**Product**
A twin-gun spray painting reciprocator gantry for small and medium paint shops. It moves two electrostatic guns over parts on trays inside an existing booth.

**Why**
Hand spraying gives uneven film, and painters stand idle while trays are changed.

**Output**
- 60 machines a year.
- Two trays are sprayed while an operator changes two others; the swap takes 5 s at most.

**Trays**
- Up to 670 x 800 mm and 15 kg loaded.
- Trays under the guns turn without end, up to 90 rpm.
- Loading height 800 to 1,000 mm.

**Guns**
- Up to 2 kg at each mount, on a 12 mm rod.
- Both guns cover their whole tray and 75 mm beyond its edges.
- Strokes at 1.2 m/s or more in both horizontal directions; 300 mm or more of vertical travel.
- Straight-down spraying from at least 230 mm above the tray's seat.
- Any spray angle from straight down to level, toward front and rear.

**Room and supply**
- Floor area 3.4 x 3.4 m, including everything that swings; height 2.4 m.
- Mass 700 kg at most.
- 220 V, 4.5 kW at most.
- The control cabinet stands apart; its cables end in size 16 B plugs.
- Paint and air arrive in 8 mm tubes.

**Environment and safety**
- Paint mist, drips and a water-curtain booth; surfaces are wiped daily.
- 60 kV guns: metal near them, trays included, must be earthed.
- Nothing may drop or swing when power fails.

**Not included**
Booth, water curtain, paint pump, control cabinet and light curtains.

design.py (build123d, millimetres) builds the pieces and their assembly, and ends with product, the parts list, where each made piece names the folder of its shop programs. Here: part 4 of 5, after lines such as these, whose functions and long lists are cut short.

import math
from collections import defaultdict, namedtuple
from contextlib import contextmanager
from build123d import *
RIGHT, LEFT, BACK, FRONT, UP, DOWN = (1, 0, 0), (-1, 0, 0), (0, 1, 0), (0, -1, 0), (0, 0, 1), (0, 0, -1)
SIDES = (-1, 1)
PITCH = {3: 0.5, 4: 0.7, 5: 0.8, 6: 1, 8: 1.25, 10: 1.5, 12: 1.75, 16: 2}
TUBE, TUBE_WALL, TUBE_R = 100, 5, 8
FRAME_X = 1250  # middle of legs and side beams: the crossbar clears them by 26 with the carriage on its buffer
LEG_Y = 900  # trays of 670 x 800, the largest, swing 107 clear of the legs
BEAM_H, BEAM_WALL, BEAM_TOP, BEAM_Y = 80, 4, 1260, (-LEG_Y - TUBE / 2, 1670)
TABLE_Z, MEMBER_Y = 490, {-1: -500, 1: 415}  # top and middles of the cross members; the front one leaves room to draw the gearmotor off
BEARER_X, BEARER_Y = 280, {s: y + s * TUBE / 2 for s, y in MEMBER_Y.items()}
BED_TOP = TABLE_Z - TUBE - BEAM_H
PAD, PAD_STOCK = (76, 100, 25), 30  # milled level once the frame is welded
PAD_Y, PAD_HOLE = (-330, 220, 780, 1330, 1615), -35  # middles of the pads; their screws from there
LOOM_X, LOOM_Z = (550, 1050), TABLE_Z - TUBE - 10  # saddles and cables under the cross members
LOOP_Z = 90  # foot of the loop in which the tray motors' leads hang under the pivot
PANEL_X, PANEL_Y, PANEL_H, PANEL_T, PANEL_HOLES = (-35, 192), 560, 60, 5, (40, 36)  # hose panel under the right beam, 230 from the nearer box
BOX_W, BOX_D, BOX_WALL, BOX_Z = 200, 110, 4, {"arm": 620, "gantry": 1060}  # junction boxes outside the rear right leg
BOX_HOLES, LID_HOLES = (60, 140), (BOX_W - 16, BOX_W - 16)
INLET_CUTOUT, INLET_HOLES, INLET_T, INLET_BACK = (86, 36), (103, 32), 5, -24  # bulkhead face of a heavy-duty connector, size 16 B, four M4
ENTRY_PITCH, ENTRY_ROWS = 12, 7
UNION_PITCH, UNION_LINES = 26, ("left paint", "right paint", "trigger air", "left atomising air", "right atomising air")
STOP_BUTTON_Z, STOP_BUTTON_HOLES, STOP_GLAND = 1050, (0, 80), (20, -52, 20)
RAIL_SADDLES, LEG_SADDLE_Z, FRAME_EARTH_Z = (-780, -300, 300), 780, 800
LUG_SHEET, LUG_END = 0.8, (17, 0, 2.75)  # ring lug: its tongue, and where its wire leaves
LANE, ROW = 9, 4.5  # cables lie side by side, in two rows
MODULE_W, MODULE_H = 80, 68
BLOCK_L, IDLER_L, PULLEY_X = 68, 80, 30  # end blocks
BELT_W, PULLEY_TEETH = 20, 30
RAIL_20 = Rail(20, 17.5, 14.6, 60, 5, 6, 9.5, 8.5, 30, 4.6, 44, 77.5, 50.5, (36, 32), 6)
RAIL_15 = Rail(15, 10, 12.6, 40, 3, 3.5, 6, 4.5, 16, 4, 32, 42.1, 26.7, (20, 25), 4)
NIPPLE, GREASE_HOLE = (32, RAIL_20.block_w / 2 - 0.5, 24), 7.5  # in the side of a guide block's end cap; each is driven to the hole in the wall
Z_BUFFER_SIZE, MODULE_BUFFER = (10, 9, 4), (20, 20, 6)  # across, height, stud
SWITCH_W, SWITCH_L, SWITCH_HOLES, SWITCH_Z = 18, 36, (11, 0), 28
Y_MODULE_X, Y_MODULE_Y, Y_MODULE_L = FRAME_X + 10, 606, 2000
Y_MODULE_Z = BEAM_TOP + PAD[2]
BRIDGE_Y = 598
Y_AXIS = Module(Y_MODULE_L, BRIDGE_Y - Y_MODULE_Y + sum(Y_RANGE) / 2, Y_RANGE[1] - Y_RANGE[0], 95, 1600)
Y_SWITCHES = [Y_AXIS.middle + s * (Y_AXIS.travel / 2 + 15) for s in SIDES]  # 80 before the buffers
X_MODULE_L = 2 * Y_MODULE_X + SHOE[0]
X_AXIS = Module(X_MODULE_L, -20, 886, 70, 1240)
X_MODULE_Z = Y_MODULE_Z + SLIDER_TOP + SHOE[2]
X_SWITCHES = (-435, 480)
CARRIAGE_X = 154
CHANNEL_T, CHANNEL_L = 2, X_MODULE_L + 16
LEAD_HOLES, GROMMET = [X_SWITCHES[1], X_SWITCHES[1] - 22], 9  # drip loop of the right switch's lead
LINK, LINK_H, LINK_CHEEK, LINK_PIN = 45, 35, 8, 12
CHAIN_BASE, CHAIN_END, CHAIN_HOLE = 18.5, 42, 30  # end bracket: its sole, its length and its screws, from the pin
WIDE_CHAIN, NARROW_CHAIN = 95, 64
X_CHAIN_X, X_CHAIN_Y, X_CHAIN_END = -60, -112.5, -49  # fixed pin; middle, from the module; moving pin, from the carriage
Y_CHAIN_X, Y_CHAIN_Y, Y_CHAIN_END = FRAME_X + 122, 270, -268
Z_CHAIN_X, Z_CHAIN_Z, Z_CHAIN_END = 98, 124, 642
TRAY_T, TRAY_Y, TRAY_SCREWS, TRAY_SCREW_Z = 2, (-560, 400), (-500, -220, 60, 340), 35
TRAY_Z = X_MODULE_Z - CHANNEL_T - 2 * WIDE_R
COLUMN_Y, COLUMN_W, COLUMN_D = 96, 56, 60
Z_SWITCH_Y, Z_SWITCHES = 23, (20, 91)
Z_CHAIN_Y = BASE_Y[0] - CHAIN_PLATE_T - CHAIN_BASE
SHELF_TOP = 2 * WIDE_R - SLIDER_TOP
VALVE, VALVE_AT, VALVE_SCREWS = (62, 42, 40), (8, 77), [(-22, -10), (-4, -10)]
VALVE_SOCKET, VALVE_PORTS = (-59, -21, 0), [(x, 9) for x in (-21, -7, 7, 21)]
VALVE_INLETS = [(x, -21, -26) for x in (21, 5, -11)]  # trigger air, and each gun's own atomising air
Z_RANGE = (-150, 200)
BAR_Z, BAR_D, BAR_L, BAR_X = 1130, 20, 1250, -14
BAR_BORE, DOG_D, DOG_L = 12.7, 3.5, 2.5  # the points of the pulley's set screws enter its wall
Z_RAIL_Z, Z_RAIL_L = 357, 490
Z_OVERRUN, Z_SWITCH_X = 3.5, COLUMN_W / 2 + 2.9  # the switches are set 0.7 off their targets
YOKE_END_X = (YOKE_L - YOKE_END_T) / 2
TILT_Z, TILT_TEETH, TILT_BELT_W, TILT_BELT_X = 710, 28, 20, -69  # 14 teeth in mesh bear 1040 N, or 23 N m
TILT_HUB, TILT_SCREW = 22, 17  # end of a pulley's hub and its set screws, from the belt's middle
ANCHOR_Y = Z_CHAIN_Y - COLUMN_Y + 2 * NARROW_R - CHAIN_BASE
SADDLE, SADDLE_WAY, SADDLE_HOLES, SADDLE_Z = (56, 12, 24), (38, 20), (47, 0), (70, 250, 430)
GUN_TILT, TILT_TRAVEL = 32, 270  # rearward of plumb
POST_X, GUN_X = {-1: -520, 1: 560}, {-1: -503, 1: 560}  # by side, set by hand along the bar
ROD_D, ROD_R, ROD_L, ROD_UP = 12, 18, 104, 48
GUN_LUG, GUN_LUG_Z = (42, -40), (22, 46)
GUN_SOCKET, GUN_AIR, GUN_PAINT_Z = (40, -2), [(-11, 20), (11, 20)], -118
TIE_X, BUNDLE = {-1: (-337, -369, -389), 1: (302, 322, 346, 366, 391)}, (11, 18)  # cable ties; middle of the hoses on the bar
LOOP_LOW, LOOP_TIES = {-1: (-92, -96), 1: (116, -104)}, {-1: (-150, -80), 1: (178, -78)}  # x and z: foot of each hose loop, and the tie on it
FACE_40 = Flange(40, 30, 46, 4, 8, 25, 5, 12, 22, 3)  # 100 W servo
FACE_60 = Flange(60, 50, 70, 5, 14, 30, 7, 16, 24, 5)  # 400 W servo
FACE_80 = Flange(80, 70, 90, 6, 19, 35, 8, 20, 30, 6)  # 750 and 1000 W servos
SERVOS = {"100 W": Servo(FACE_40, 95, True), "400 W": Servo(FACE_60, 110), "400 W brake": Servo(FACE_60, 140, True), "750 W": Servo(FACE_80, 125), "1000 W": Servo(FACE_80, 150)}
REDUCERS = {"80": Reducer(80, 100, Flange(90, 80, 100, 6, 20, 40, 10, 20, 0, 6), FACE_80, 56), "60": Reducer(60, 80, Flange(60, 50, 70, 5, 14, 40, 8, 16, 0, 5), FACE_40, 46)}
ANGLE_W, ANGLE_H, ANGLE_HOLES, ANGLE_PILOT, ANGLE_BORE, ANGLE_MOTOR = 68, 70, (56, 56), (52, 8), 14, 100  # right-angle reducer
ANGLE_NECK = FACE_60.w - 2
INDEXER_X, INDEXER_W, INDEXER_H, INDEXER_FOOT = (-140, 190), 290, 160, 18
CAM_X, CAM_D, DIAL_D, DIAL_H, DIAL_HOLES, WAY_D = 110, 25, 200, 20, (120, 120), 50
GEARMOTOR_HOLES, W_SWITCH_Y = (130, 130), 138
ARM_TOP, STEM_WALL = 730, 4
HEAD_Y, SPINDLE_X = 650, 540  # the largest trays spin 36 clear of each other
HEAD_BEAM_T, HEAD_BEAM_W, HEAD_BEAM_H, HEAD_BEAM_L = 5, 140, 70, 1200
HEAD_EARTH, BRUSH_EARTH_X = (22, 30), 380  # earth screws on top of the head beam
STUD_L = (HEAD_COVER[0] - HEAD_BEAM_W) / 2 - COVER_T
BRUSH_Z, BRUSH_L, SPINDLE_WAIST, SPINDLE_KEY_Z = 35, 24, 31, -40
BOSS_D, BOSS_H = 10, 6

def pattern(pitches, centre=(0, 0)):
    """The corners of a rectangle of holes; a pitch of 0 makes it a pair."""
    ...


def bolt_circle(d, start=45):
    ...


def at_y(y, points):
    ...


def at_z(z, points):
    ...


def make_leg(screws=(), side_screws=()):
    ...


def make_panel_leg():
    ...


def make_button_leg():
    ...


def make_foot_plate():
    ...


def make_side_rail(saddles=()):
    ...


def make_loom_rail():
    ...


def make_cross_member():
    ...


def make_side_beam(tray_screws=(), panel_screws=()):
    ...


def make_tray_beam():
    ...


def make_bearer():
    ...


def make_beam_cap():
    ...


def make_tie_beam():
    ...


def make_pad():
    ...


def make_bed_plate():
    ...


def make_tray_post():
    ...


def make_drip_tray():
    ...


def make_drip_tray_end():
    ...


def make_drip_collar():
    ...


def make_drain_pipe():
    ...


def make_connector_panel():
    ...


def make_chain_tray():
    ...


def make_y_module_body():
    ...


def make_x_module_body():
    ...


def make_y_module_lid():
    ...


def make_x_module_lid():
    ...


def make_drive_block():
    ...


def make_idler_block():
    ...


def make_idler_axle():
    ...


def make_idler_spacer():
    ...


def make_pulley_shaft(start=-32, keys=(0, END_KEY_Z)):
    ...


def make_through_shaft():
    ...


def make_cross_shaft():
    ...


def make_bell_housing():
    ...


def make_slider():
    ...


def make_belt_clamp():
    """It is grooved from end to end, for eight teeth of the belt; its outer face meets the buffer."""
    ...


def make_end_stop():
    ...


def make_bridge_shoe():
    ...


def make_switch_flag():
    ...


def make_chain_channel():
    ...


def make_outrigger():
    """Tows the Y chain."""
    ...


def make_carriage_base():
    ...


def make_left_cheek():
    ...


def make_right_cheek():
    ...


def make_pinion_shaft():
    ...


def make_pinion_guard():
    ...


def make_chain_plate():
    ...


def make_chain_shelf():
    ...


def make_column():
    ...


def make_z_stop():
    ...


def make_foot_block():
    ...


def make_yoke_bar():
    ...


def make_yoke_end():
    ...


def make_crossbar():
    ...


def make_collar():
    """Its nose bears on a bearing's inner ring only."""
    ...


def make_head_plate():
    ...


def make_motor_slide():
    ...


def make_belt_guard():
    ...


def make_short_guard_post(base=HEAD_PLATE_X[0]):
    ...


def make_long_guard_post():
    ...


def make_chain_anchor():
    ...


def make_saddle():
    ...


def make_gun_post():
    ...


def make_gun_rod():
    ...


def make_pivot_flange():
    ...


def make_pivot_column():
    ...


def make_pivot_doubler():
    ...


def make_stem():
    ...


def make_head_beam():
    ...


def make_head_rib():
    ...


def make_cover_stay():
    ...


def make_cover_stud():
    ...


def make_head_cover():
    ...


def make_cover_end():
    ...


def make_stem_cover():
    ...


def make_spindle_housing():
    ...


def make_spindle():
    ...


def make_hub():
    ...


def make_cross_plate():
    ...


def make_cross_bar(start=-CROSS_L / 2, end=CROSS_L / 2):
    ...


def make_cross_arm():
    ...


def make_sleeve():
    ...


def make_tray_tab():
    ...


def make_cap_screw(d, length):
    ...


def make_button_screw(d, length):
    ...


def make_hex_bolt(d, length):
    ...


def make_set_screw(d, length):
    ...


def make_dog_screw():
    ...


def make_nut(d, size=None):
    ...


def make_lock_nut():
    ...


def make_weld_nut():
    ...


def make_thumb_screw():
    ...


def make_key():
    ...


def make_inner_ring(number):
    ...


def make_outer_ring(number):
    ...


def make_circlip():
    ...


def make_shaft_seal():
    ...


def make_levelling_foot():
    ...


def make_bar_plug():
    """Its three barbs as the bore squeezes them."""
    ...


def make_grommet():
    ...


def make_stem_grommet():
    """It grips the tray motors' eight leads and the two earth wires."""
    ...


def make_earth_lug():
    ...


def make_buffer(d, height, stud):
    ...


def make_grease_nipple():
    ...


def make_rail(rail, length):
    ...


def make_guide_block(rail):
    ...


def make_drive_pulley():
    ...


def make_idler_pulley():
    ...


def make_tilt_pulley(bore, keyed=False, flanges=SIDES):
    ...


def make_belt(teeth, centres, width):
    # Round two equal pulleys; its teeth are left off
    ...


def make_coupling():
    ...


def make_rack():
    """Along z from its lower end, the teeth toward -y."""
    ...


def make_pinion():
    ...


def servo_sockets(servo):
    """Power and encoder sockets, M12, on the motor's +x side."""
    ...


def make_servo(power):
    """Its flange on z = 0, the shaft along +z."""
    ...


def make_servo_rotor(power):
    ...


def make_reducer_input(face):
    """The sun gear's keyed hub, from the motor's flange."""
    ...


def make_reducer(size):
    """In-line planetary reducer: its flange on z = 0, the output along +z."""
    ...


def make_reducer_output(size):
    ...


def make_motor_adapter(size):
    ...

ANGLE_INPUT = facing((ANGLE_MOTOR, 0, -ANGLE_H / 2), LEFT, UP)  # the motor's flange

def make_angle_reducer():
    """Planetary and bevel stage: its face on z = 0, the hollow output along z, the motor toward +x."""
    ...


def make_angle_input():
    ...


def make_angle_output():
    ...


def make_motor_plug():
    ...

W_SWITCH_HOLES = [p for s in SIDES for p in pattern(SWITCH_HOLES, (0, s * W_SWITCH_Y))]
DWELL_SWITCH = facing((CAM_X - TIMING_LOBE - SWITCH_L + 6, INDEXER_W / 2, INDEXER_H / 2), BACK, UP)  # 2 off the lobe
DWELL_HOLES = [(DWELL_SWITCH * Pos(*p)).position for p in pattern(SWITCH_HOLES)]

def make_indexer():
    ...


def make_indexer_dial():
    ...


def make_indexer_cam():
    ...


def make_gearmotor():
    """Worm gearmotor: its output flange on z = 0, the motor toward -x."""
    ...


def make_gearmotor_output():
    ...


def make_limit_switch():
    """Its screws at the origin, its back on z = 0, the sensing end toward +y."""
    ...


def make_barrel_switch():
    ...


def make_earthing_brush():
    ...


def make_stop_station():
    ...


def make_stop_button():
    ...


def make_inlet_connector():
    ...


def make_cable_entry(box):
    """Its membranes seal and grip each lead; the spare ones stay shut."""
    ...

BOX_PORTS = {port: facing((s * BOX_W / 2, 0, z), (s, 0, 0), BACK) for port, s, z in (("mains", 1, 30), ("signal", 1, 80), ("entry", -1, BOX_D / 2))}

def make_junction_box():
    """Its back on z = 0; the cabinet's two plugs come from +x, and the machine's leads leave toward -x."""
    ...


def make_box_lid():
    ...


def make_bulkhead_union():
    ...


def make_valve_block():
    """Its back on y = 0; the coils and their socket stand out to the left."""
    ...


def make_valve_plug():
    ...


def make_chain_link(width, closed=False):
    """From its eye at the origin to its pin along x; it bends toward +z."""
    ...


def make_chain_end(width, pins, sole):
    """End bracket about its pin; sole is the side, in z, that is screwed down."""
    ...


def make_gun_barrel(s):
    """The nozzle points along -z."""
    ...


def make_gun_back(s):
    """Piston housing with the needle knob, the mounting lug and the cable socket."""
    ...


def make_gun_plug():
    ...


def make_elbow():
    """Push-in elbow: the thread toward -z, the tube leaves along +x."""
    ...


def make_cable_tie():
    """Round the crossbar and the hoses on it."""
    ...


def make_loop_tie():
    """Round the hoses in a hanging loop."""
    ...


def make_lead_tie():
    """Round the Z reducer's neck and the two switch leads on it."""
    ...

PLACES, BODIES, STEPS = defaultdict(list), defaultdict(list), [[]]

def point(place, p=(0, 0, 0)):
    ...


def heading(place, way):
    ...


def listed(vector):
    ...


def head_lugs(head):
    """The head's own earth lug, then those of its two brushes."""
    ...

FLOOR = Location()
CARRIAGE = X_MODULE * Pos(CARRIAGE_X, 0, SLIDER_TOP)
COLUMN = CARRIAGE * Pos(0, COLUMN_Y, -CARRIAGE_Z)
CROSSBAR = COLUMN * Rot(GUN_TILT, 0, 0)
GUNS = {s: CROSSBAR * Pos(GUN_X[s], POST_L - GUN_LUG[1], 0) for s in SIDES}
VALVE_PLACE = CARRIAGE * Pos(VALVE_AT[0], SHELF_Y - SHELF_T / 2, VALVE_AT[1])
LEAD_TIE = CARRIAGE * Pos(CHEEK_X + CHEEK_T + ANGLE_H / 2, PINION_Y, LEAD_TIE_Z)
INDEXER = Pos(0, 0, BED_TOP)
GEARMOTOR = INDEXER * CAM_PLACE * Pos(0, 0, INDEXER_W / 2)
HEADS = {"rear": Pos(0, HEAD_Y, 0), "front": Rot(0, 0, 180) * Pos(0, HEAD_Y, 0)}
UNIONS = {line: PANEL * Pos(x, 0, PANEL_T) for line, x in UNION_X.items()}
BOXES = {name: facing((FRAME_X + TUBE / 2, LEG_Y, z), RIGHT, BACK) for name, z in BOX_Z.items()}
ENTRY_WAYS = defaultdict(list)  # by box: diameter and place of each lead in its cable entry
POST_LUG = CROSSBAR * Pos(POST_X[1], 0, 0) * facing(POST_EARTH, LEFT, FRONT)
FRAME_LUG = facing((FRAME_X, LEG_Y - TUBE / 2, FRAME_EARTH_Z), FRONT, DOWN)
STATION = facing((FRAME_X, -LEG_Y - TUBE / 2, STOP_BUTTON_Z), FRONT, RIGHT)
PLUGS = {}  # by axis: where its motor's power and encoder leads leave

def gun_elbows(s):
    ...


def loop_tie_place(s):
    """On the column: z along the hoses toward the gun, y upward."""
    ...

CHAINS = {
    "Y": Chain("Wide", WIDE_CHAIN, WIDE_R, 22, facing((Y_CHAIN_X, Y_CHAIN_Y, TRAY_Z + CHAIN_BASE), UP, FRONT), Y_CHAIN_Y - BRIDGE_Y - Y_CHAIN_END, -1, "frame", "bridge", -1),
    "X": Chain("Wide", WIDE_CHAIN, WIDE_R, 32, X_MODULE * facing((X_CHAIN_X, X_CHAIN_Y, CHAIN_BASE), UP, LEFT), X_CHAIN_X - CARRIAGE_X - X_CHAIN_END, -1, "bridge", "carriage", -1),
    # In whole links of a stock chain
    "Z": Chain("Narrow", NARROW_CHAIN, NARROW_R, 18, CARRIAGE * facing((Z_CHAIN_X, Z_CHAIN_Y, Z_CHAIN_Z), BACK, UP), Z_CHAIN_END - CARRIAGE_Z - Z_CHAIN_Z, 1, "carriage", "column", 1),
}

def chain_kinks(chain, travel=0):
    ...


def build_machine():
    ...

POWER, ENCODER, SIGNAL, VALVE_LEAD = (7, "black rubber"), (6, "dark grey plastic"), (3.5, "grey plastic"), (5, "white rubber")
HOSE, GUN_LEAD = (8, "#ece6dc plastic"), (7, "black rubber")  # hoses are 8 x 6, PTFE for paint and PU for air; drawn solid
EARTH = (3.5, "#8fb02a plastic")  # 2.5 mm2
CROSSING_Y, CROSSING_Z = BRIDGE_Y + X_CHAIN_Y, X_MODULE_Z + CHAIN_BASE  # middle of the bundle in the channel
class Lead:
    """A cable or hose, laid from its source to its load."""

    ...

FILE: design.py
def from_box(kind, box):
    """From its connector across a junction box, and out through the next free way of the cable entry; gives the lead and where it has got to."""
    mains = kind is POWER or kind is EARTH
    y = ENTRY_PITCH * (1 if kind[0] > ENCODER[0] else 0 if kind[0] > SIGNAL[0] else -1)
    x = ENTRY_PITCH * (sum(way[2] == y for way in ENTRY_WAYS[box]) - ENTRY_ROWS // 2)
    ENTRY_WAYS[box].append((kind[0], x, y))
    entry = BOXES[box] * BOX_PORTS["entry"]
    lead = Lead(kind).to("frame", (x, -y, INLET_BACK), DOWN, BOXES[box] * BOX_PORTS["mains" if mains else "signal"])
    return lead.to("frame", (x, y, -15), UP, entry), point(entry, (x, y, 20))


def to_bridge(kind, a, b, union=None):
    """From the upper box, or from a union, through the Y chain."""
    x, z = Y_CHAIN_X + a, TRAY_Z + CHAIN_BASE + b
    if union:
        lead, start = Lead(kind), point(UNIONS[union], (0, 0, 14))
        way = [start + Vector(0, 0, 30), start + Vector(0, -50, 30)]
    else:
        lead, start = from_box(kind, "gantry")
        way = [start - Vector(0, 40, 0), (x, PANEL_Y + 70, z + 35), (x, PANEL_Y - 50, z + 35)]
    return lead.run("frame", [start, *way, (x, TRAY_Y[1] + 10, z), (x, Y_CHAIN_Y + LINK / 2, z)]).chain("Y", a, b)


def along_channel(a, b, x):
    return [(Y_CHAIN_X + a, BRIDGE_Y + Y_CHAIN_END + LINK / 2, CROSSING_Z - CHANNEL_T - b), (Y_CHAIN_X + a, CROSSING_Y + a, CROSSING_Z - b), (x, CROSSING_Y + a, CROSSING_Z - b)]


def to_carriage(kind, lane, row, union=None):
    """On through the X chain."""
    a, b = lane * LANE, row * ROW
    lead = to_bridge(kind, a, b, union).run("bridge", along_channel(a, b, X_CHAIN_X + LINK / 2)).chain("X", -a, -b)
    return lead.to("carriage", (X_CHAIN_END + CHAIN_HOLE, X_CHAIN_Y + a, SHELF_TOP + CHAIN_BASE + b), RIGHT, CARRIAGE)


def to_column(lead, lane, row):
    """Up through the Z chain."""
    x, d = Z_CHAIN_X + lane * LANE, row * ROW
    lead.to("carriage", (x, Z_CHAIN_Y - 22 + d, Z_CHAIN_Z - 17 - d), (0.2, 1, 0.55), CARRIAGE).chain("Z", lane * LANE, d)
    return Vector(x, ANCHOR_Y + CHAIN_BASE - d, Z_CHAIN_END - LINK / 2)


def over_carriage(lead, lane, row):
    return lead.to("carriage", (Z_CHAIN_X + lane * LANE - 34, X_CHAIN_Y - 8 + row * ROW, Z_CHAIN_Z - 17 - row * ROW), (1, 0, -0.2), CARRIAGE)


def to_gun(lead, s, lane, row):
    """Down the column's back, through a slack loop and along the crossbar."""
    start = to_column(lead, lane, row)
    x, y, out = (lane + 0.5) * LANE, COLUMN_D / 2 + SADDLE_WAY[1] / 2 - row * ROW, s * (lane + 0.5) * LANE - LANE
    lead.run("column", [start, start - Vector(0, 0, 50), (x, y, SADDLE_Z[-1] + 40), (x, y, 0)], COLUMN)
    low_x, low_z = LOOP_LOW[s]
    lead.to("column", (low_x, y, low_z + out), (s, 0, 0), COLUMN)
    lead.to("column", (-s * row * ROW, out, 0), UP, loop_tie_place(s))
    lead.to("column", (s * YOKE_END_X, y - 4, -28 + out), (s, -0.1, 0.65), COLUMN)
    lead.to("crossbar", (s * (YOKE_END_X + 42), y - 17, 10 + out), (s, -0.6, 0.7), COLUMN)
    for tie in (TIE_X[s][0] + 8 * s, TIE_X[s][-1]):
        lead.to("crossbar", (tie, BUNDLE[0] - 0.9 * row * ROW, BUNDLE[1] + 0.9 * out), (s, 0, 0), CROSSBAR)
    return lead


def lay_gun_lines(s):
    gun, (lanes, wide) = GUNS[s], ((-2, -1), 34) if s < 0 else ((1, 0), 0)
    paint_port, *air_ports = [(point(elbow, (21, 0, 13)), heading(elbow, RIGHT)) for elbow in gun_elbows(s)]
    cable = to_gun(over_carriage(to_carriage(GUN_LEAD, -1.5, s), lanes[0], 1), s, lanes[0], 1)
    cable.to("crossbar", (-s * 60, -108, 30), (s, 0, 0.25), gun).to("crossbar", (s * (18 + wide), -96, 90), (s * 0.6, 0.2, 1), gun).to("crossbar", (s * (42 + 1.3 * wide), -42, 178), BACK, gun)
    cable.to("crossbar", (s * GUN_SOCKET[0], GUN_SOCKET[1], GUN_LUG_Z[1] + 78), DOWN, gun)
    paint = to_gun(over_carriage(to_carriage(HOSE, -0.5, s, UNION_LINES[s > 0]), lanes[1], 1), s, lanes[1], 1)
    paint.to("crossbar", (-s * 78, -45, 28), (s * 0.4, 1, -0.1), gun).to("crossbar", (-s * 46, 0, -32), (s * 0.35, 0.1, -1), gun).plug("crossbar", paint_port)
    for lane, port, (y, _) in zip(lanes, air_ports, GUN_AIR):
        x, z = VALVE_PORTS[lane + 2]
        air = Lead(HOSE).to("carriage", (x, -VALVE[1] - 6, z), FRONT, VALVE_PLACE)
        air.to("carriage", (x - 6, -80, z - 30), (-0.1, -0.2, -1), VALVE_PLACE).to("carriage", (x + 26, -84, z - 60), RIGHT, VALVE_PLACE)
        to_gun(air, s, lane, -1)
        air.to("crossbar", (-s * 85 - 2.4 * wide, y - 84, 70), (s * 0.7 + wide / 60, 0.3, 1), gun)
        air.to("crossbar", (-s * 46 + wide * y / 30, y - 38, 128 - y), (s * 0.2 + wide / 25, 1, 0), gun).plug("crossbar", port)


def lay_gun_earth():
    """In the middle of the right gun's bundle, then behind the crossbar to the post."""
    lead = to_gun(over_carriage(to_carriage(EARTH, -1, 0), 0.5, 0), 1, 0.5, 0)
    lead.to("crossbar", (POST_X[1] - 35, BAR_D / 2 + 2, 0), RIGHT, CROSSBAR).to("crossbar", LUG_END, LEFT, POST_LUG)


def lay_carriage_leads():
    for row, kind, (outlet, _) in zip(SIDES, (POWER, ENCODER), PLUGS["R"]):
        lead = over_carriage(to_carriage(kind, -2.5, row), 2, row)
        start = point(COLUMN, to_column(lead, 2, row))
        low, back = start.Z - 60, outlet.Y + 24
        lead.run("column", [start, (start.X, start.Y, low), (outlet.X, back, low), (outlet.X, back, outlet.Z), outlet])
    for lane, kind, outlet in zip((1.5, 0.5), (POWER, ENCODER), PLUGS["Z"]):
        to_carriage(kind, lane, 1).to("carriage", (14, X_CHAIN_Y + 22 + lane * LANE, SHELF_TOP + 66), (0.3, 0.6, 1), CARRIAGE).plug("carriage", outlet)
    for (lane, row), z in zip(((-3.5, 1), (0.5, -1)), Z_SWITCHES[::-1]):
        lead = to_carriage(SIGNAL, lane, row).to("carriage", (110, X_CHAIN_Y - 8, 128), (1, 0.3, 0.1), CARRIAGE)
        lead.to("carriage", (150 + 9 * row, -30, 196), (0, 0.6, 1), CARRIAGE).to("carriage", (127, 16, 250 + 3 * row), (-0.6, 1, 0), CARRIAGE)
        on_motor, on_neck, y = (FACE_60.w + SIGNAL[0]) / 2, (ANGLE_NECK + SIGNAL[0]) / 2, row * SIGNAL[0] / 2
        for x, above in ((on_motor, 106), (on_motor, 16), (on_neck, 0)):  # down the Z motor's side into the tie
            lead.to("carriage", (x, y, above), DOWN, LEAD_TIE)
        lead.to("carriage", (on_neck, ANGLE_W / 2, y - 20), BACK, LEAD_TIE)
        lead.to("carriage", (Z_SWITCH_X + 42, COLUMN_Y + Z_SWITCH_Y, z), LEFT, CARRIAGE)
    for n, (line, (lane, row), inlet) in enumerate(zip(UNION_LINES[2:], ((1.5, -1), (2.5, -1), (2.5, 1)), VALVE_INLETS)):
        air = to_carriage(HOSE, lane, row, line).to("carriage", (42 + n * LANE, -66, 0), (0, -0.2, -1), VALVE_PLACE)
        air.to("carriage", (inlet[0] + 11 + 12 * n, -48, -58 - 6 * n), (-0.4 - 0.6 * n, 1, 0), VALVE_PLACE).to("carriage", inlet, UP, VALVE_PLACE)
    coils = to_carriage(VALVE_LEAD, -3.5, -1).to("carriage", (-8, -96, 45), RIGHT, VALVE_PLACE).to("carriage", (24, -98, 27), DOWN, VALVE_PLACE)
    coils.to("carriage", (0, -100, 9), LEFT, VALVE_PLACE).to("carriage", (-120, -90, 25), LEFT, VALVE_PLACE).to("carriage", (-150, -55, 23), BACK, VALVE_PLACE)
    coils.to("carriage", (0, 0, 36), DOWN, PLACES["Valve plug"][0])


def lay_bridge_leads():
    for row, kind, (outlet, _) in zip(SIDES[::-1], (POWER, ENCODER), PLUGS["X"]):
        a, b, top = 3.5 * LANE, row * ROW, outlet.Z + 30 - row * ROW
        start = Vector(along_channel(a, b, 0)[0])
        to_bridge(kind, a, b).run("bridge", [start, start + Vector(0, 70, 0), (outlet.X, BRIDGE_Y - 60, top), (outlet.X, outlet.Y, top), outlet])
    y, tail = BRIDGE_Y - (MODULE_W + SWITCH_W) / 2, X_MODULE_Z + SWITCH_Z - 8
    to_bridge(SIGNAL, 2 * LANE, 0).run("bridge", [*along_channel(2 * LANE, 0, 300), (200, y, X_MODULE_Z + 4), (X_SWITCHES[0], y, X_MODULE_Z + 4), (X_SWITCHES[0], y, tail)])
    up, down, drip = *LEAD_HOLES, X_MODULE_Z - 14
    to_bridge(SIGNAL, 3 * LANE, 0).run("bridge", [*along_channel(3 * LANE, 0, down), (down, y, CROSSING_Z), (down, y, drip), (up, y, drip), (up, y, tail)])


def lay_y_leads():
    side = FRAME_X + TUBE / 2 + 5
    for n, (kind, (outlet, _)) in enumerate(zip((POWER, ENCODER), PLUGS["Y"])):
        (lead, start), z = from_box(kind, "gantry"), BEAM_TOP - 50 + n * LANE
        turn = start.Y - 24
        lead.run("frame", [start, (start.X, turn, start.Z), (side, turn - n * LANE, z), (side, outlet.Y, z), (outlet.X, outlet.Y, z), outlet])
    for n, along in enumerate(Y_SWITCHES):
        (lead, start), across = from_box(SIGNAL, "gantry"), PAD_Y[2] - PAD[1] + 6 * n
        x, y, z = Y_MODULE_X - (MODULE_W + SWITCH_W) / 2, Y_MODULE_Y + along, BEAM_TOP + 3
        lead.run("frame", [start, start - Vector(0, 20, 0), (side + 10, across, start.Z), (side + 10, across, z), (x, across, z), (x, y, z), (x, y, Y_MODULE_Z + SWITCH_Z - 8)])


def lay_frame_leads():
    side, under, box = FRAME_X + TUBE / 2 + 5, LOOM_Z, point(GEARMOTOR, (-150, 0, 175))
    switch_z, switch_y = BED_TOP + INDEXER_H + SWITCH_W / 2, W_SWITCH_Y + 8
    rise, over, front = BEARER_X + TUBE / 2 + 50, under + 50, box.Y - 26
    ends = [(POWER, [(rise, front, under), (rise, front, over), (100, front, over), (box.X, front, box.Z), box])]
    for s in SIDES:
        x = rise + 20 + 5 * s
        ends.append((SIGNAL, [(x, s * (switch_y + 30), under), (x, s * (switch_y + 30), switch_z), (0, s * (switch_y + 30), switch_z), (0, s * switch_y, switch_z)]))
    tail = point(INDEXER * DWELL_SWITCH, (0, -8, SWITCH_W / 2))
    behind = tail.Y + 30
    ends.append((SIGNAL, [(rise + 35, behind, under), (rise + 35, behind, over), (tail.X - 25, behind, over), tail - Vector(25, 0, 0), tail]))

    def along_rail(kind, n, x, y):
        (lead, start), z = from_box(kind, "arm"), TABLE_Z - TUBE / 2 + (n - 2) * POWER[0]
        return lead, [start, start - Vector(0, 100, 0), (x, RAIL_SADDLES[-1] + 150, z), (x, y, z)]

    for n, (kind, corners) in enumerate(ends):
        x, y = side + LANE * (n > 0), MEMBER_Y[-1] - (n - 1.5) * LANE
        lead, way = along_rail(kind, n, x, y)
        lead.run("frame", [*way, (x, y, under), (corners[0][0], y, under), *corners])
    gland = point(STATION, STOP_GLAND)
    lead, way = along_rail(ENCODER, len(ends), side, -LEG_Y - (TUBE + SADDLE_WAY[1]) / 2)
    _, y, z = way[-1]
    lead.run("frame", [*way, (FRAME_X, y, z), (FRAME_X, y, LEG_SADDLE_Z + 60), gland - Vector(0, 0, 60), gland])
    (lead, start), lug = from_box(EARTH, "arm"), point(FRAME_LUG, LUG_END)
    lead.run("frame", [start, start - Vector(0, 15, 0), (start.X, start.Y - 15, lug.Z - 60), lug - Vector(0, 0, 40), lug])


def to_head(kind, a, b, end, height):
    """Under the rear cross member, through a hanging loop, up through the indexer and along the stem."""
    # Torsion cable for 180 degrees a metre, laid untwisted at half an index: 90 degrees each way over the upright 540, and the loop takes up its length
    x, y, z, low, over = BEARER_X + TUBE / 2 + 110 - a, MEMBER_Y[1] + a, LOOM_Z - b, LOOP_Z + a, ARM_TOP - TUBE + 30
    lead, start = from_box(kind, "arm")
    lead.run("frame", [start, start - Vector(0, 40, 0), (Y_CHAIN_X - a, y + 150, z), (Y_CHAIN_X - a, y, z), (x, y, z), (x, b, z), (x, b, low + 120), (x - 160, b, low), (a, b, low), (a, b, BED_TOP)])
    return lead.run("arm", [(a, b, over - 50), (a, b, over), (a, end * 60, over), (a, end * 160, height), (a, end * 500, height)])


def lay_tray_leads():
    for n in range(4):
        end = 1 if n < 2 else -1
        for k, (kind, (outlet, _)) in enumerate(zip((POWER, ENCODER), PLUGS[f"T{n + 1}"])):
            a, inside = math.copysign((k + 0.5) * LANE, outlet.X), outlet.Y - end * (32 - 8 * k)
            to_head(kind, a, end * ROW, end, outlet.Z).run("arm", [(a, end * 500, outlet.Z), (a, inside, outlet.Z), (outlet.X, inside, outlet.Z), outlet])


def lay_head_earths():
    """From the lower box to each head beam, and from there to the brushes."""
    low, outside, brushes = PLUGS["T1"][0][0].Z, (HEAD_BEAM_W + STUD_L) / 2, iter(PLACES["Earthing brush"])
    for end, head in zip(SIDES[::-1], HEADS.values()):
        x, y, z = HEAD_EARTH[0], HEAD_EARTH[1] + LUG_END[0], ARM_TOP + LUG_END[2]
        to_head(EARTH, end * LANE, 0, end, low).run("arm", [(LANE, 500 - HEAD_Y, low), (LANE, 0, low), (x, outside, low), (x, outside, z), (x, y, z)], head)
        for lug in head_lugs(head)[1:]:
            Lead(EARTH).to("arm", LUG_END, RIGHT, lug).to("arm", (0, 0, BRUSH_L), DOWN, next(brushes))


def lay_cables():
    lay_y_leads()
    lay_frame_leads()
    lay_tray_leads()
    lay_head_earths()
    lay_bridge_leads()
    lay_carriage_leads()
    for s in SIDES:
        lay_gun_lines(s)
    lay_gun_earth()


# ---------------------------------------------------------------- a spraying cycle

CYCLE = [  # where each stroke ends, and its seconds; the guns spray on the second and third, 230 to 250 over the trays
    ({"X": 400 - CARRIAGE_X, "Y": 80, "Z": 180, "R": -GUN_TILT, "T1": 120, "T2": 165}, 0.9),
    ({"X": -400 - CARRIAGE_X, "Y": -160, "T1": 450, "T2": 495}, 1.6),
    ({"X": -CARRIAGE_X, "Y": -600, "Z": 50, "R": 8, "T1": 720, "T2": 765}, 1.2),
    ({"Z": Z_RANGE[1], "R": 0, "T2": 720}, 0.6),  # both trays square for the loader
    ({"W": 180}, 3.5),
    ({"X": 300 - CARRIAGE_X, "Y": -160, "Z": 180, "R": -GUN_TILT, "T3": 360, "T4": 405}, 1.2),
]


def spraying_cycle(step=20):
    """The strokes in short steps, with the cable chains rolling along."""
    show, pose = [], defaultdict(float)
    for goal, seconds in CYCLE:
        count = max([math.ceil(abs(goal[axis] - pose[axis]) / step) for axis in CHAINS if axis in goal], default=1)
        for k in range(1, count + 1):
            move = {axis: pose[axis] + (value - pose[axis]) * k / count for axis, value in goal.items()}
            for axis in sorted(CHAINS.keys() & goal.keys()):
                kinks = zip(chain_kinks(CHAINS[axis]), chain_kinks(CHAINS[axis], move[axis]))
                move.update({f"{axis} link {n + 1}": round(now - drawn, 4) for n, (drawn, now) in enumerate(kinks)})
            show.append({"move": move, "seconds": seconds / count, "steady": count > 1})
        pose.update(goal)
    return show


# ---------------------------------------------------------------- materials and bought units

PAINTED, ARM_STEEL = ("mild steel S235", "#e6e4e0 paint"), ("mild steel S235", "grey paint")
STAINLESS, DULL_STAINLESS = ("stainless steel 304", "stainless steel"), ("stainless steel 304", "brushed stainless steel")
EXTRUDED, MACHINED = ("aluminium 6063-T6", "anodised aluminium"), ("aluminium 6061-T6", "anodised aluminium")
SHAFT_STEEL, PLATED = ("steel C45", "blackened steel"), ("free-cutting steel 11SMnPb30", "zinc steel")

Y_GUIDE = f"profile rail and carriage 20, standard, {Y_AXIS.rail_l} long, 17.8 kN"
X_GUIDE = f"profile rail and carriage 20, standard, {X_AXIS.rail_l} long, 17.8 kN"
Z_GUIDE = f"profile rail and carriage miniature 15, standard, {Z_RAIL_L} long, 4.61 kN"
REDUCER_80 = "planetary reducer, 80 frame, 5:1, 75 N m"
REDUCER_60 = "planetary reducer, 60 frame, 50:1, 30 N m, 1200 N radial"
Z_REDUCER = "right-angle planetary reducer, 60 frame, hollow output 14, 15:1, 40 N m"
TRAY_REDUCER = "right-angle planetary reducer, 60 frame, hollow output 14, 30:1, 40 N m"
CAM_INDEXER = "cam indexer gearbox, size 110, hollow dial, 2 stops, 270 degree cam, with timing cam"
WORM_GEARMOTOR = "three-phase worm gear motor 220 V 400 W, 100:1, hollow output 25, spring-applied brake"
STOP_STATION = "mushroom stop button in a surface box with lugs and gland, 2 NC, 240 V 3 A"
JUNCTION_BOX = f"die-cast junction box {BOX_W} x {BOX_W} x {BOX_D} with gasketed lid, IP66, three 16 B cut-outs"
CABLE_ENTRY = "multi-cable entry gland plate for a 16 B cut-out, 21 membranes, with strain relief, IP66"
WIDE_CABLE_CHAIN, NARROW_CABLE_CHAIN = "cable chain 25 x 77, closed, R90", "cable chain 25 x 48, open, R125"
SPRAY_GUN = "automatic electrostatic spray gun, 60 kV cascade, 1.4 nozzle, fan valve"
ELBOW, G_PITCH = "push-in elbow G1/8 for 8 mm tube", 0.907


def made(name, material, finish):
    return {"folder": name.lower().replace(" ", "_"), "material": material, "finish": finish}


def bought(name, material, finish, grams, tapped=(), **more):
    return {"bought": name, "material": material, "finish": finish, "grams": grams, **({"threads": tapped} if tapped else {}), **more}


def threads(d, length, points, way=DOWN, male=False, pitch=None):
    return [{"male": male, "d": d, "pitch": pitch or PITCH[d], "from": listed(p), "to": listed(Vector(p) + Vector(way) * length)} for p in points]


def guide_threads(rail):
    return threads(rail.screw, rail.deep, at_z(rail.top, pattern(rail.holes))) + threads(4, 6, [NIPPLE] if rail is RAIL_20 else [], FRONT)


def pulley_threads(*starts):
    return [t for way, r in zip((RIGHT, BACK), starts) for t in threads(5, 15.5 - r, [Vector(way) * r + Vector(0, 0, TILT_SCREW)], way)]


def servo_name(power):
    servo = SERVOS[power]
    options = ", spring-applied brake 24 V" if servo.brake else ", rotor 0.56 kg cm2" if servo.face is FACE_60 else ""
    return f"AC servo motor 220 V {power.removesuffix(' brake')}, 3000 rpm, {servo.face.w} flange, absolute encoder{options}"


def servo_case(power, grams):
    return bought(servo_name(power), "aluminium", "black paint", grams, threads(12, 8, servo_sockets(SERVOS[power]), RIGHT, True, 1))


def seat_threads(face, place=FLOOR):
    return threads(face.screw, face.screw_l - face.flange + 2, [point(place, p) for p in at_z(0, bolt_circle(face.circle))], heading(place, UP))


def reducer_threads(size):
    reducer = REDUCERS[size]
    return threads(4, 10, at_z(reducer.motor.adapter - reducer.length, bolt_circle(reducer.adapter_circle, 0)), UP)

def gun_back_threads(s):
    lug = (s * (GUN_LUG[0] + ROD_D / 2), GUN_LUG[1], sum(GUN_LUG_Z) / 2)
    return threads(6, 8, [lug], (s, 0, 0)) + threads(12, 8, [(s * GUN_SOCKET[0], GUN_SOCKET[1], GUN_LUG_Z[1])], UP, True, 1)


ANGLE_THREADS = threads(6, 14, at_z(0, pattern(ANGLE_HOLES))) + seat_threads(FACE_60, ANGLE_INPUT)
INDEXER_THREADS = threads(8, 16, at_y(-INDEXER_W / 2, pattern(GEARMOTOR_HOLES, (CAM_X, INDEXER_H / 2))), BACK) + threads(3, 9, at_z(INDEXER_H, W_SWITCH_HOLES)) + threads(3, 9, DWELL_HOLES, FRONT)
BOX_THREADS = threads(4, 12, at_z(BOX_D, pattern(LID_HOLES))) + [
    t for port in BOX_PORTS.values() for t in threads(4, 9, [point(port, p) for p in pattern(INLET_HOLES)], heading(port, DOWN))]
PLUG_THREAD = threads(12, 8, [(0, 0, 0)], UP, pitch=1)
ELBOW_THREAD = threads(10, 7, [(0, 0, 0)], DOWN, True, G_PITCH)


def copies(name, piece):
    return [place * piece for place in PLACES[name]]


if __name__ == "__main__":
    build_machine()
    lay_cables()
    assembly = Compound(children=[
        *copies("Leg", make_leg()),  # Leg
        *copies("Panel leg", make_panel_leg()),  # Panel leg
        *copies("Button leg", make_button_leg()),  # Button leg
        *copies("Foot plate", make_foot_plate()),  # Foot plate
        *copies("Side rail", make_side_rail()),  # Side rail
        *copies("Loom rail", make_loom_rail()),  # Loom rail
        *copies("Side beam", make_side_beam()),  # Side beam
        *copies("Tray beam", make_tray_beam()),  # Tray beam
        *copies("Bearer", make_bearer()),  # Bearer
        *copies("Beam cap", make_beam_cap()),  # Beam cap
        *copies("Pad", make_pad()),  # Pad
        *copies("Bed plate", make_bed_plate()),  # Bed plate
        *copies("Connector panel", make_connector_panel()),  # Connector panel
        *copies("Outrigger", make_outrigger()),  # Outrigger
        *copies("Cross member", make_cross_member()),  # Cross member
        *copies("Tray post", make_tray_post()),  # Tray post
        *copies("Stem", make_stem()),  # Stem
        *copies("Pivot column", make_pivot_column()),  # Pivot column
        *copies("Pivot doubler", make_pivot_doubler()),  # Pivot doubler
        *copies("Pivot flange", make_pivot_flange()),  # Pivot flange
        *copies("Head beam", make_head_beam()),  # Head beam
        *copies("Head rib", make_head_rib()),  # Head rib
        *copies("Cover stay", make_cover_stay()),  # Cover stay
        *copies("Cover stud", make_cover_stud()),  # Cover stud
        *copies("Tie beam", make_tie_beam()),  # Tie beam
        *copies("Drip tray", make_drip_tray()),  # Drip tray
        *copies("Drip tray end", make_drip_tray_end()),  # Drip tray end
        *copies("Drip collar", make_drip_collar()),  # Drip collar
        *copies("Drain pipe", make_drain_pipe()),  # Drain pipe
        *copies("Chain tray", make_chain_tray()),  # Chain tray
        *copies("Chain channel", make_chain_channel()),  # Chain channel
        *copies("Cross shaft", make_cross_shaft()),  # Cross shaft
        *copies("Switch flag", make_switch_flag()),  # Switch flag
        *copies("Chain shelf", make_chain_shelf()),  # Chain shelf
        *copies("Chain anchor", make_chain_anchor()),  # Chain anchor
        *copies("Crossbar", make_crossbar()),  # Crossbar
        *copies("Gun rod", make_gun_rod()),  # Gun rod
        *copies("Head cover", make_head_cover()),  # Head cover
        *copies("Cover end", make_cover_end()),  # Cover end
        *copies("Stem cover", make_stem_cover()),  # Stem cover
        *copies("Cross plate", make_cross_plate()),  # Cross plate
        *copies("Cross bar", make_cross_bar()),  # Cross bar
        *copies("Cross arm", make_cross_arm()),  # Cross arm
        *copies("Sleeve", make_sleeve()),  # Sleeve
        *copies("Tray tab", make_tray_tab()),  # Tray tab
        *copies("Belt guard", make_belt_guard()),  # Belt guard
        *copies("Pinion guard", make_pinion_guard()),  # Pinion guard
        *copies("Y module lid", make_y_module_lid()),  # Y module lid
        *copies("X module lid", make_x_module_lid()),  # X module lid
        *copies("Y module body", make_y_module_body()),  # Y module body
        *copies("X module body", make_x_module_body()),  # X module body
        *copies("Column", make_column()),  # Column
        *copies("Drive block", make_drive_block()),  # Drive block
        *copies("Idler block", make_idler_block()),  # Idler block
        *copies("Bell housing", make_bell_housing()),  # Bell housing
        *copies("Slider", make_slider()),  # Slider
        *copies("Belt clamp", make_belt_clamp()),  # Belt clamp
        *copies("End stop", make_end_stop()),  # End stop
        *copies("Bridge shoe", make_bridge_shoe()),  # Bridge shoe
        *copies("Carriage base", make_carriage_base()),  # Carriage base
        *copies("Left cheek", make_left_cheek()),  # Left cheek
        *copies("Right cheek", make_right_cheek()),  # Right cheek
        *copies("Chain plate", make_chain_plate()),  # Chain plate
        *copies("Z stop", make_z_stop()),  # Z stop
        *copies("Foot block", make_foot_block()),  # Foot block
        *copies("Yoke bar", make_yoke_bar()),  # Yoke bar
        *copies("Yoke end", make_yoke_end()),  # Yoke end
        *copies("Head plate", make_head_plate()),  # Head plate
        *copies("Motor slide", make_motor_slide()),  # Motor slide
        *copies("Short guard post", make_short_guard_post()),  # Short guard post
        *copies("Long guard post", make_long_guard_post()),  # Long guard post
        *copies("Saddle", make_saddle()),  # Saddle
        *copies("Gun post", make_gun_post()),  # Gun post
        *copies("Idler spacer", make_idler_spacer()),  # Idler spacer
        *copies("Spindle housing", make_spindle_housing()),  # Spindle housing
        *copies("Idler axle", make_idler_axle()),  # Idler axle
        *copies("Pulley shaft", make_pulley_shaft()),  # Pulley shaft
        *copies("Through shaft", make_through_shaft()),  # Through shaft
        *copies("Pinion shaft", make_pinion_shaft()),  # Pinion shaft
        *copies("Spindle", make_spindle()),  # Spindle
        *copies("Collar", make_collar()),  # Collar
        *copies("Hub", make_hub()),  # Hub
        *copies("Levelling foot", make_levelling_foot()),  # Levelling foot
        *copies("Nut M16", make_nut(16)),  # Nut M16
        *copies("Nut M5", make_nut(5)),  # Nut M5
        *copies("Lock nut", make_lock_nut()),  # Lock nut
        *copies("Weld nut", make_weld_nut()),  # Weld nut
        *copies("Dog screw", make_dog_screw()),  # Dog screw
        *copies("Thumb screw", make_thumb_screw()),  # Thumb screw
        *copies("Key", make_key()),  # Key
        *copies("Circlip", make_circlip()),  # Circlip
        *copies("Shaft seal", make_shaft_seal()),  # Shaft seal
        *copies("Bar plug", make_bar_plug()),  # Bar plug
        *copies("Grommet", make_grommet()),  # Grommet
        *copies("Stem grommet", make_stem_grommet()),  # Stem grommet
        *copies("Earth lug", make_earth_lug()),  # Earth lug
        *copies("Buffer", make_buffer(*Z_BUFFER_SIZE)),  # Buffer
        *copies("Module buffer", make_buffer(*MODULE_BUFFER)),  # Module buffer
        *copies("Grease nipple", make_grease_nipple()),  # Grease nipple
        *copies("Bearing 6001 inner ring", make_inner_ring("6001")),  # Bearing 6001 inner ring
        *copies("Bearing 6001 outer ring", make_outer_ring("6001")),  # Bearing 6001 outer ring
        *copies("Bearing 6002 inner ring", make_inner_ring("6002")),  # Bearing 6002 inner ring
        *copies("Bearing 6002 outer ring", make_outer_ring("6002")),  # Bearing 6002 outer ring
        *copies("Bearing 6804 inner ring", make_inner_ring("6804")),  # Bearing 6804 inner ring
        *copies("Bearing 6804 outer ring", make_outer_ring("6804")),  # Bearing 6804 outer ring
        *copies("Bearing 6205 inner ring", make_inner_ring("6205")),  # Bearing 6205 inner ring
        *copies("Bearing 6205 outer ring", make_outer_ring("6205")),  # Bearing 6205 outer ring
        *copies("Y rail", make_rail(RAIL_20, Y_AXIS.rail_l)),  # Y rail
        *copies("Y guide block", make_guide_block(RAIL_20)),  # Y guide block
        *copies("X rail", make_rail(RAIL_20, X_AXIS.rail_l)),  # X rail
        *copies("X guide block", make_guide_block(RAIL_20)),  # X guide block
        *copies("Z rail", make_rail(RAIL_15, Z_RAIL_L)),  # Z rail
        *copies("Z guide block", make_guide_block(RAIL_15)),  # Z guide block
        *copies("Drive pulley", make_drive_pulley()),  # Drive pulley
        *copies("Idler pulley", make_idler_pulley()),  # Idler pulley
        *copies("Motor pulley", make_tilt_pulley(REDUCERS["60"].out.shaft, keyed=True)),  # Motor pulley
        *copies("Crossbar pulley", make_tilt_pulley(BAR_D, flanges=[1])),  # Crossbar pulley
        *copies("Y belt", make_belt(PULLEY_TEETH, Y_MODULE_L + 2 * PULLEY_X, BELT_W)),  # Y belt
        *copies("X belt", make_belt(PULLEY_TEETH, X_MODULE_L + 2 * PULLEY_X, BELT_W)),  # X belt
        *copies("Tilt belt", make_belt(TILT_TEETH, TILT_Z, TILT_BELT_W)),  # Tilt belt
        *copies("Coupling", make_coupling()),  # Coupling
        *copies("Rack", make_rack()),  # Rack
        *copies("Pinion", make_pinion()),  # Pinion
        *copies("Servo 1000 W", make_servo("1000 W")),  # Servo 1000 W
        *copies("Servo 1000 W rotor", make_servo_rotor("1000 W")),  # Servo 1000 W rotor
        *copies("Servo 750 W", make_servo("750 W")),  # Servo 750 W
        *copies("Servo 750 W rotor", make_servo_rotor("750 W")),  # Servo 750 W rotor
        *copies("Servo 400 W brake", make_servo("400 W brake")),  # Servo 400 W brake
        *copies("Servo 400 W brake rotor", make_servo_rotor("400 W brake")),  # Servo 400 W brake rotor
        *copies("Servo 400 W", make_servo("400 W")),  # Servo 400 W
        *copies("Servo 400 W rotor", make_servo_rotor("400 W")),  # Servo 400 W rotor
        *copies("Servo 100 W", make_servo("100 W")),  # Servo 100 W
        *copies("Servo 100 W rotor", make_servo_rotor("100 W")),  # Servo 100 W rotor
        *copies("Power plug", make_motor_plug()),  # Power plug
        *copies("Brake power plug", make_motor_plug()),  # Brake power plug
        *copies("Encoder plug", make_motor_plug()),  # Encoder plug
        *copies("Valve plug", make_valve_plug()),  # Valve plug
        *copies("Reducer 80", make_reducer("80")),  # Reducer 80
        *copies("Reducer 80 adapter", make_motor_adapter("80")),  # Reducer 80 adapter
        *copies("Reducer 80 input", make_reducer_input(FACE_80)),  # Reducer 80 input
        *copies("Reducer 80 output", make_reducer_output("80")),  # Reducer 80 output
        *copies("Reducer 60", make_reducer("60")),  # Reducer 60
        *copies("Reducer 60 adapter", make_motor_adapter("60")),  # Reducer 60 adapter
        *copies("Reducer 60 input", make_reducer_input(FACE_40)),  # Reducer 60 input
        *copies("Reducer 60 output", make_reducer_output("60")),  # Reducer 60 output
        *copies("Z reducer", make_angle_reducer()),  # Z reducer
        *copies("Z reducer input", make_angle_input()),  # Z reducer input
        *copies("Z reducer output", make_angle_output()),  # Z reducer output
        *copies("Tray reducer", make_angle_reducer()),  # Tray reducer
        *copies("Tray reducer input", make_angle_input()),  # Tray reducer input
        *copies("Tray reducer output", make_angle_output()),  # Tray reducer output
        *copies("Indexer", make_indexer()),  # Indexer
        *copies("Indexer dial", make_indexer_dial()),  # Indexer dial
        *copies("Indexer cam", make_indexer_cam()),  # Indexer cam
        *copies("Gearmotor", make_gearmotor()),  # Gearmotor
        *copies("Gearmotor output", make_gearmotor_output()),  # Gearmotor output
        *copies("Limit switch", make_limit_switch()),  # Limit switch
        *copies("Index switch", make_limit_switch()),  # Index switch
        *copies("Barrel switch", make_barrel_switch()),  # Barrel switch
        *copies("Switch nut", make_nut(8)),  # Switch nut
        *copies("Earthing brush", make_earthing_brush()),  # Earthing brush
        *copies("Stop station", make_stop_station()),  # Stop station
        *copies("Stop button", make_stop_button()),  # Stop button
        *copies("Inlet connector", make_inlet_connector()),  # Inlet connector
        *copies("Signal connector", make_inlet_connector()),  # Signal connector
        *copies("Arm cable entry", make_cable_entry("arm")),  # Arm cable entry
        *copies("Gantry cable entry", make_cable_entry("gantry")),  # Gantry cable entry
        *copies("Junction box", make_junction_box()),  # Junction box
        *copies("Box lid", make_box_lid()),  # Box lid
        *copies("Bulkhead union", make_bulkhead_union()),  # Bulkhead union
        *copies("Union nut", make_nut(14, (17, 4))),  # Union nut
        *copies("Valve block", make_valve_block()),  # Valve block
        *copies("Wide chain link", make_chain_link(WIDE_CHAIN, closed=True)),  # Wide chain link
        *copies("Wide chain fixed end", make_chain_end(WIDE_CHAIN, True, -1)),  # Wide chain fixed end
        *copies("Wide chain moving end", make_chain_end(WIDE_CHAIN, False, 1)),  # Wide chain moving end
        *copies("Narrow chain link", make_chain_link(NARROW_CHAIN)),  # Narrow chain link
        *copies("Narrow chain fixed end", make_chain_end(NARROW_CHAIN, True, 1)),  # Narrow chain fixed end
        *copies("Narrow chain moving end", make_chain_end(NARROW_CHAIN, False, 1)),  # Narrow chain moving end
        *copies("Left gun barrel", make_gun_barrel(-1)),  # Left gun barrel
        *copies("Left gun back", make_gun_back(-1)),  # Left gun back
        *copies("Right gun barrel", make_gun_barrel(1)),  # Right gun barrel
        *copies("Right gun back", make_gun_back(1)),  # Right gun back
        *copies("Gun plug", make_gun_plug()),  # Gun plug
        *copies("Air elbow", make_elbow()),  # Air elbow
        *copies("Left paint elbow", make_elbow()),  # Left paint elbow
        *copies("Right paint elbow", make_elbow()),  # Right paint elbow
        *copies("Cable tie", make_cable_tie()),  # Cable tie
        *copies("Loop tie", make_loop_tie()),  # Loop tie
        *copies("Lead tie", make_lead_tie()),  # Lead tie
        *copies("Button screw M3x6", make_button_screw(3, 6)),  # Button screw M3x6
        *copies("Button screw M4x8", make_button_screw(4, 8)),  # Button screw M4x8
        *copies("Button screw M4x10", make_button_screw(4, 10)),  # Button screw M4x10
        *copies("Button screw M4x12", make_button_screw(4, 12)),  # Button screw M4x12
        *copies("Button screw M5x6", make_button_screw(5, 6)),  # Button screw M5x6
        *copies("Button screw M5x10", make_button_screw(5, 10)),  # Button screw M5x10
        *copies("Button screw M5x12", make_button_screw(5, 12)),  # Button screw M5x12
        *copies("Button screw M5x14", make_button_screw(5, 14)),  # Button screw M5x14
        *copies("Button screw M6x35", make_button_screw(6, 35)),  # Button screw M6x35
        *copies("Cap screw M3x10", make_cap_screw(3, 10)),  # Cap screw M3x10
        *copies("Cap screw M3x12", make_cap_screw(3, 12)),  # Cap screw M3x12
        *copies("Cap screw M3x20", make_cap_screw(3, 20)),  # Cap screw M3x20
        *copies("Cap screw M4x12", make_cap_screw(4, 12)),  # Cap screw M4x12
        *copies("Cap screw M4x16", make_cap_screw(4, 16)),  # Cap screw M4x16
        *copies("Cap screw M4x30", make_cap_screw(4, 30)),  # Cap screw M4x30
        *copies("Cap screw M4x45", make_cap_screw(4, 45)),  # Cap screw M4x45
        *copies("Cap screw M5x12", make_cap_screw(5, 12)),  # Cap screw M5x12
        *copies("Cap screw M5x16", make_cap_screw(5, 16)),  # Cap screw M5x16
        *copies("Cap screw M5x20", make_cap_screw(5, 20)),  # Cap screw M5x20
        *copies("Cap screw M5x40", make_cap_screw(5, 40)),  # Cap screw M5x40
        *copies("Cap screw M5x55", make_cap_screw(5, 55)),  # Cap screw M5x55
        *copies("Cap screw M5x65", make_cap_screw(5, 65)),  # Cap screw M5x65
        *copies("Cap screw M6x16", make_cap_screw(6, 16)),  # Cap screw M6x16
        *copies("Cap screw M6x20", make_cap_screw(6, 20)),  # Cap screw M6x20
        *copies("Cap screw M8x12", make_cap_screw(8, 12)),  # Cap screw M8x12
        *copies("Cap screw M8x20", make_cap_screw(8, 20)),  # Cap screw M8x20
        *copies("Cap screw M12x25", make_cap_screw(12, 25)),  # Cap screw M12x25
        *copies("Cap screw M12x30", make_cap_screw(12, 30)),  # Cap screw M12x30
        *copies("Hex bolt M5x30", make_hex_bolt(5, 30)),  # Hex bolt M5x30
        *copies("Hex bolt M6x12", make_hex_bolt(6, 12)),  # Hex bolt M6x12
        *copies("Set screw M4x5", make_set_screw(4, 5)),  # Set screw M4x5
        *copies("Set screw M5x6", make_set_screw(5, 6)),  # Set screw M5x6
        *copies("Set screw M6x8", make_set_screw(6, 8)),  # Set screw M6x8
        *copies("Set screw M8x10", make_set_screw(8, 10)),  # Set screw M8x10
    ])

    product = {
        "name": "Twin-gun spray painting reciprocator gantry robot",
        "yearly": 60,
        "pieces": {
            "Leg": made("Leg", *PAINTED),
            "Panel leg": made("Panel leg", *PAINTED),
            "Button leg": made("Button leg", *PAINTED),
            "Foot plate": made("Foot plate", *PAINTED),
            "Side rail": made("Side rail", *PAINTED),
            "Loom rail": made("Loom rail", *PAINTED),
            "Side beam": made("Side beam", *PAINTED),
            "Tray beam": made("Tray beam", *PAINTED),
            "Bearer": made("Bearer", *PAINTED),
            "Beam cap": made("Beam cap", *PAINTED),
            "Pad": made("Pad", *PAINTED),
            "Bed plate": made("Bed plate", *PAINTED),
            "Connector panel": made("Connector panel", *PAINTED),
            "Outrigger": made("Outrigger", *PAINTED),
            "Cross member": made("Cross member", *PAINTED),
            "Tray post": made("Tray post", *PAINTED),
            "Stem": made("Stem", *ARM_STEEL),
            "Pivot column": made("Pivot column", *ARM_STEEL),
            "Pivot doubler": made("Pivot doubler", *ARM_STEEL),
            "Pivot flange": made("Pivot flange", *ARM_STEEL),
            "Head beam": made("Head beam", *ARM_STEEL),
            "Head rib": made("Head rib", *ARM_STEEL),
            "Cover stay": made("Cover stay", *ARM_STEEL),
            "Cover stud": made("Cover stud", *ARM_STEEL),
            "Tie beam": made("Tie beam", *STAINLESS),
            "Drip tray": made("Drip tray", *STAINLESS),
            "Drip tray end": made("Drip tray end", *STAINLESS),
            "Drip collar": made("Drip collar", *STAINLESS),
            "Drain pipe": made("Drain pipe", *STAINLESS),
            "Chain tray": made("Chain tray", *STAINLESS),
            "Chain channel": made("Chain channel", *STAINLESS),
            "Cross shaft": made("Cross shaft", *STAINLESS),
            "Switch flag": made("Switch flag", *STAINLESS),
            "Chain shelf": made("Chain shelf", *STAINLESS),
            "Chain anchor": made("Chain anchor", *STAINLESS),
            "Crossbar": made("Crossbar", *STAINLESS),
            "Gun rod": made("Gun rod", *STAINLESS),
            "Head cover": made("Head cover", *STAINLESS),
            "Cover end": made("Cover end", *STAINLESS),
            "Stem cover": made("Stem cover", *STAINLESS),
            "Cross plate": made("Cross plate", *STAINLESS),
            "Cross bar": made("Cross bar", *STAINLESS),
            "Cross arm": made("Cross arm", *STAINLESS),
            "Sleeve": made("Sleeve", *STAINLESS),
            "Tray tab": made("Tray tab", *STAINLESS),
            "Belt guard": made("Belt guard", *DULL_STAINLESS),
            "Pinion guard": made("Pinion guard", *DULL_STAINLESS),
            "Y module lid": made("Y module lid", *DULL_STAINLESS),
            "X module lid": made("X module lid", *DULL_STAINLESS),
            "Y module body": made("Y module body", *EXTRUDED),
            "X module body": made("X module body", *EXTRUDED),
            "Column": made("Column", *EXTRUDED),
            "Drive block": made("Drive block", *MACHINED),
            "Idler block": made("Idler block", *MACHINED),
            "Bell housing": made("Bell housing", *MACHINED),
            "Slider": made("Slider", *MACHINED),
            "Belt clamp": made("Belt clamp", *MACHINED),
            "End stop": made("End stop", *MACHINED),
            "Bridge shoe": made("Bridge shoe", *MACHINED),
            "Carriage base": made("Carriage base", *MACHINED),
            "Left cheek": made("Left cheek", *MACHINED),
            "Right cheek": made("Right cheek", *MACHINED),
            "Chain plate": made("Chain plate", *MACHINED),
            "Z stop": made("Z stop", *MACHINED),
            "Foot block": made("Foot block", *MACHINED),
            "Yoke bar": made("Yoke bar", *MACHINED),
            "Yoke end": made("Yoke end", *MACHINED),
            "Head plate": made("Head plate", *MACHINED),
            "Motor slide": made("Motor slide", *MACHINED),
            "Short guard post": made("Short guard post", *MACHINED),
            "Long guard post": made("Long guard post", *MACHINED),
            "Saddle": made("Saddle", *MACHINED),
            "Gun post": made("Gun post", *MACHINED),
            "Idler spacer": made("Idler spacer", *MACHINED),
            "Spindle housing": made("Spindle housing", *MACHINED),
            "Idler axle": made("Idler axle", *SHAFT_STEEL),
            "Pulley shaft": made("Pulley shaft", *SHAFT_STEEL),
            "Through shaft": made("Through shaft", *SHAFT_STEEL),
            "Pinion shaft": made("Pinion shaft", *SHAFT_STEEL),
            "Spindle": made("Spindle", *SHAFT_STEEL),
            "Collar": made("Collar", *PLATED),
            "Hub": made("Hub", *PLATED),
            "Levelling foot": bought("rigid steel machine mount, stud M16 x 80, sole 80", "steel", "zinc steel", 220, threads(16, 80, [(0, 0, 35)], UP, True)),
            "Nut M16": {"bought": "ISO4032 M16"},
            "Nut M5": {"bought": "ISO4032 M5"},
            "Lock nut": {"bought": "ISO7040 M5"},
            "Weld nut": bought("round weld nut M5, 10 x 6, stainless", "stainless steel 304", "stainless steel", 3, threads(5, BOSS_H, [(0, 0, 0)], UP)),
            "Dog screw": bought("dog-point set screw M5 x 8, DIN 915", "steel", "blackened steel", 0.9, threads(5, 8 - DOG_L, [(0, 0, 0)], DOWN, True)),
            "Thumb screw": bought("spade thumb screw M5 x 10, stainless", "stainless steel 304", "stainless steel", 4, threads(5, 10, [(0, 0, 0)], DOWN, True)),
            "Key": bought("parallel key DIN6885 A 5 x 5 x 20, steel C45", "steel C45", "steel", 4),
            "Circlip": bought("bore circlip DIN 472 32 x 1.2, groove 33.7 x 1.3", "spring steel", "blackened steel", 2.3, flexible=True),
            "Shaft seal": bought("rotary shaft seal 25 x 40 x 7, type A, fkm", "rubber FKM", "black rubber", 12),
            "Bar plug": bought("barbed end cap, head 20, for a bore of 12 to 13", "LDPE", "grey plastic", 1.4),
            "Grommet": bought("open cable grommet, bore 5, for a 9 hole in 2 sheet", "rubber", "black rubber", 0.4),
            "Stem grommet": bought("split multi-cable grommet, ten leads, for a 50 hole in 4 sheet", "rubber", "black rubber", 26),
            "Earth lug": bought("crimp earth lug, eye M5, 2.5 mm2", "copper", "tin", 1.2),
            "Buffer": bought("polyurethane buffer 10 x 9, stud M4 x 8", "TPU", "#e0c020 plastic", 2, threads(4, 8, [(0, 0, 0)], DOWN, True)),
            "Module buffer": bought("polyurethane buffer 20 x 20, stud M6 x 8", "TPU", "#e0c020 plastic", 11, threads(6, 8, [(0, 0, 0)], DOWN, True)),
            "Grease nipple": bought("funnel grease nipple M4, DIN 3405", "steel", "zinc steel", 1, threads(4, 4, [(0, 0, 0)], DOWN, True)),
            "Bearing 6001 inner ring": {"bought": "BEARING 6001"},
            "Bearing 6001 outer ring": {"bought": "BEARING 6001"},
            "Bearing 6002 inner ring": {"bought": "BEARING 6002"},
            "Bearing 6002 outer ring": {"bought": "BEARING 6002"},
            "Bearing 6804 inner ring": {"bought": "BEARING 6804"},
            "Bearing 6804 outer ring": {"bought": "BEARING 6804"},
            "Bearing 6205 inner ring": {"bought": "BEARING 6205"},
            "Bearing 6205 outer ring": {"bought": "BEARING 6205"},
            "Y rail": bought(Y_GUIDE, "bearing steel", "ground steel", 3490),
            "Y guide block": bought(Y_GUIDE, "bearing steel", "ground steel", 300, guide_threads(RAIL_20)),
            "X rail": bought(X_GUIDE, "bearing steel", "ground steel", 2700),
            "X guide block": bought(X_GUIDE, "bearing steel", "ground steel", 300, guide_threads(RAIL_20)),
            "Z rail": bought(Z_GUIDE, "bearing steel", "blackened steel", 520),
            "Z guide block": bought(Z_GUIDE, "bearing steel", "ground steel", 59, guide_threads(RAIL_15)),
            "Drive pulley": bought("timing pulley HTD 5M, 30 teeth, 20 mm belt, bore 15, keyway", "steel C45", "blackened steel", 300),
            "Idler pulley": bought("timing pulley HTD 5M, 30 teeth, 20 mm belt, idler for two 6001", "aluminium 6061", "aluminium", 72),
            "Motor pulley": bought("timing pulley HTD 5M, 28 teeth, 20 mm belt, bore 14, keyway", "aluminium 6061", "aluminium", 97, pulley_threads(9.3, 7)),
            "Crossbar pulley": bought("timing pulley HTD 5M, 28 teeth, 20 mm belt, bore 20, one flange", "aluminium 6061", "aluminium", 77, pulley_threads(10, 10)),
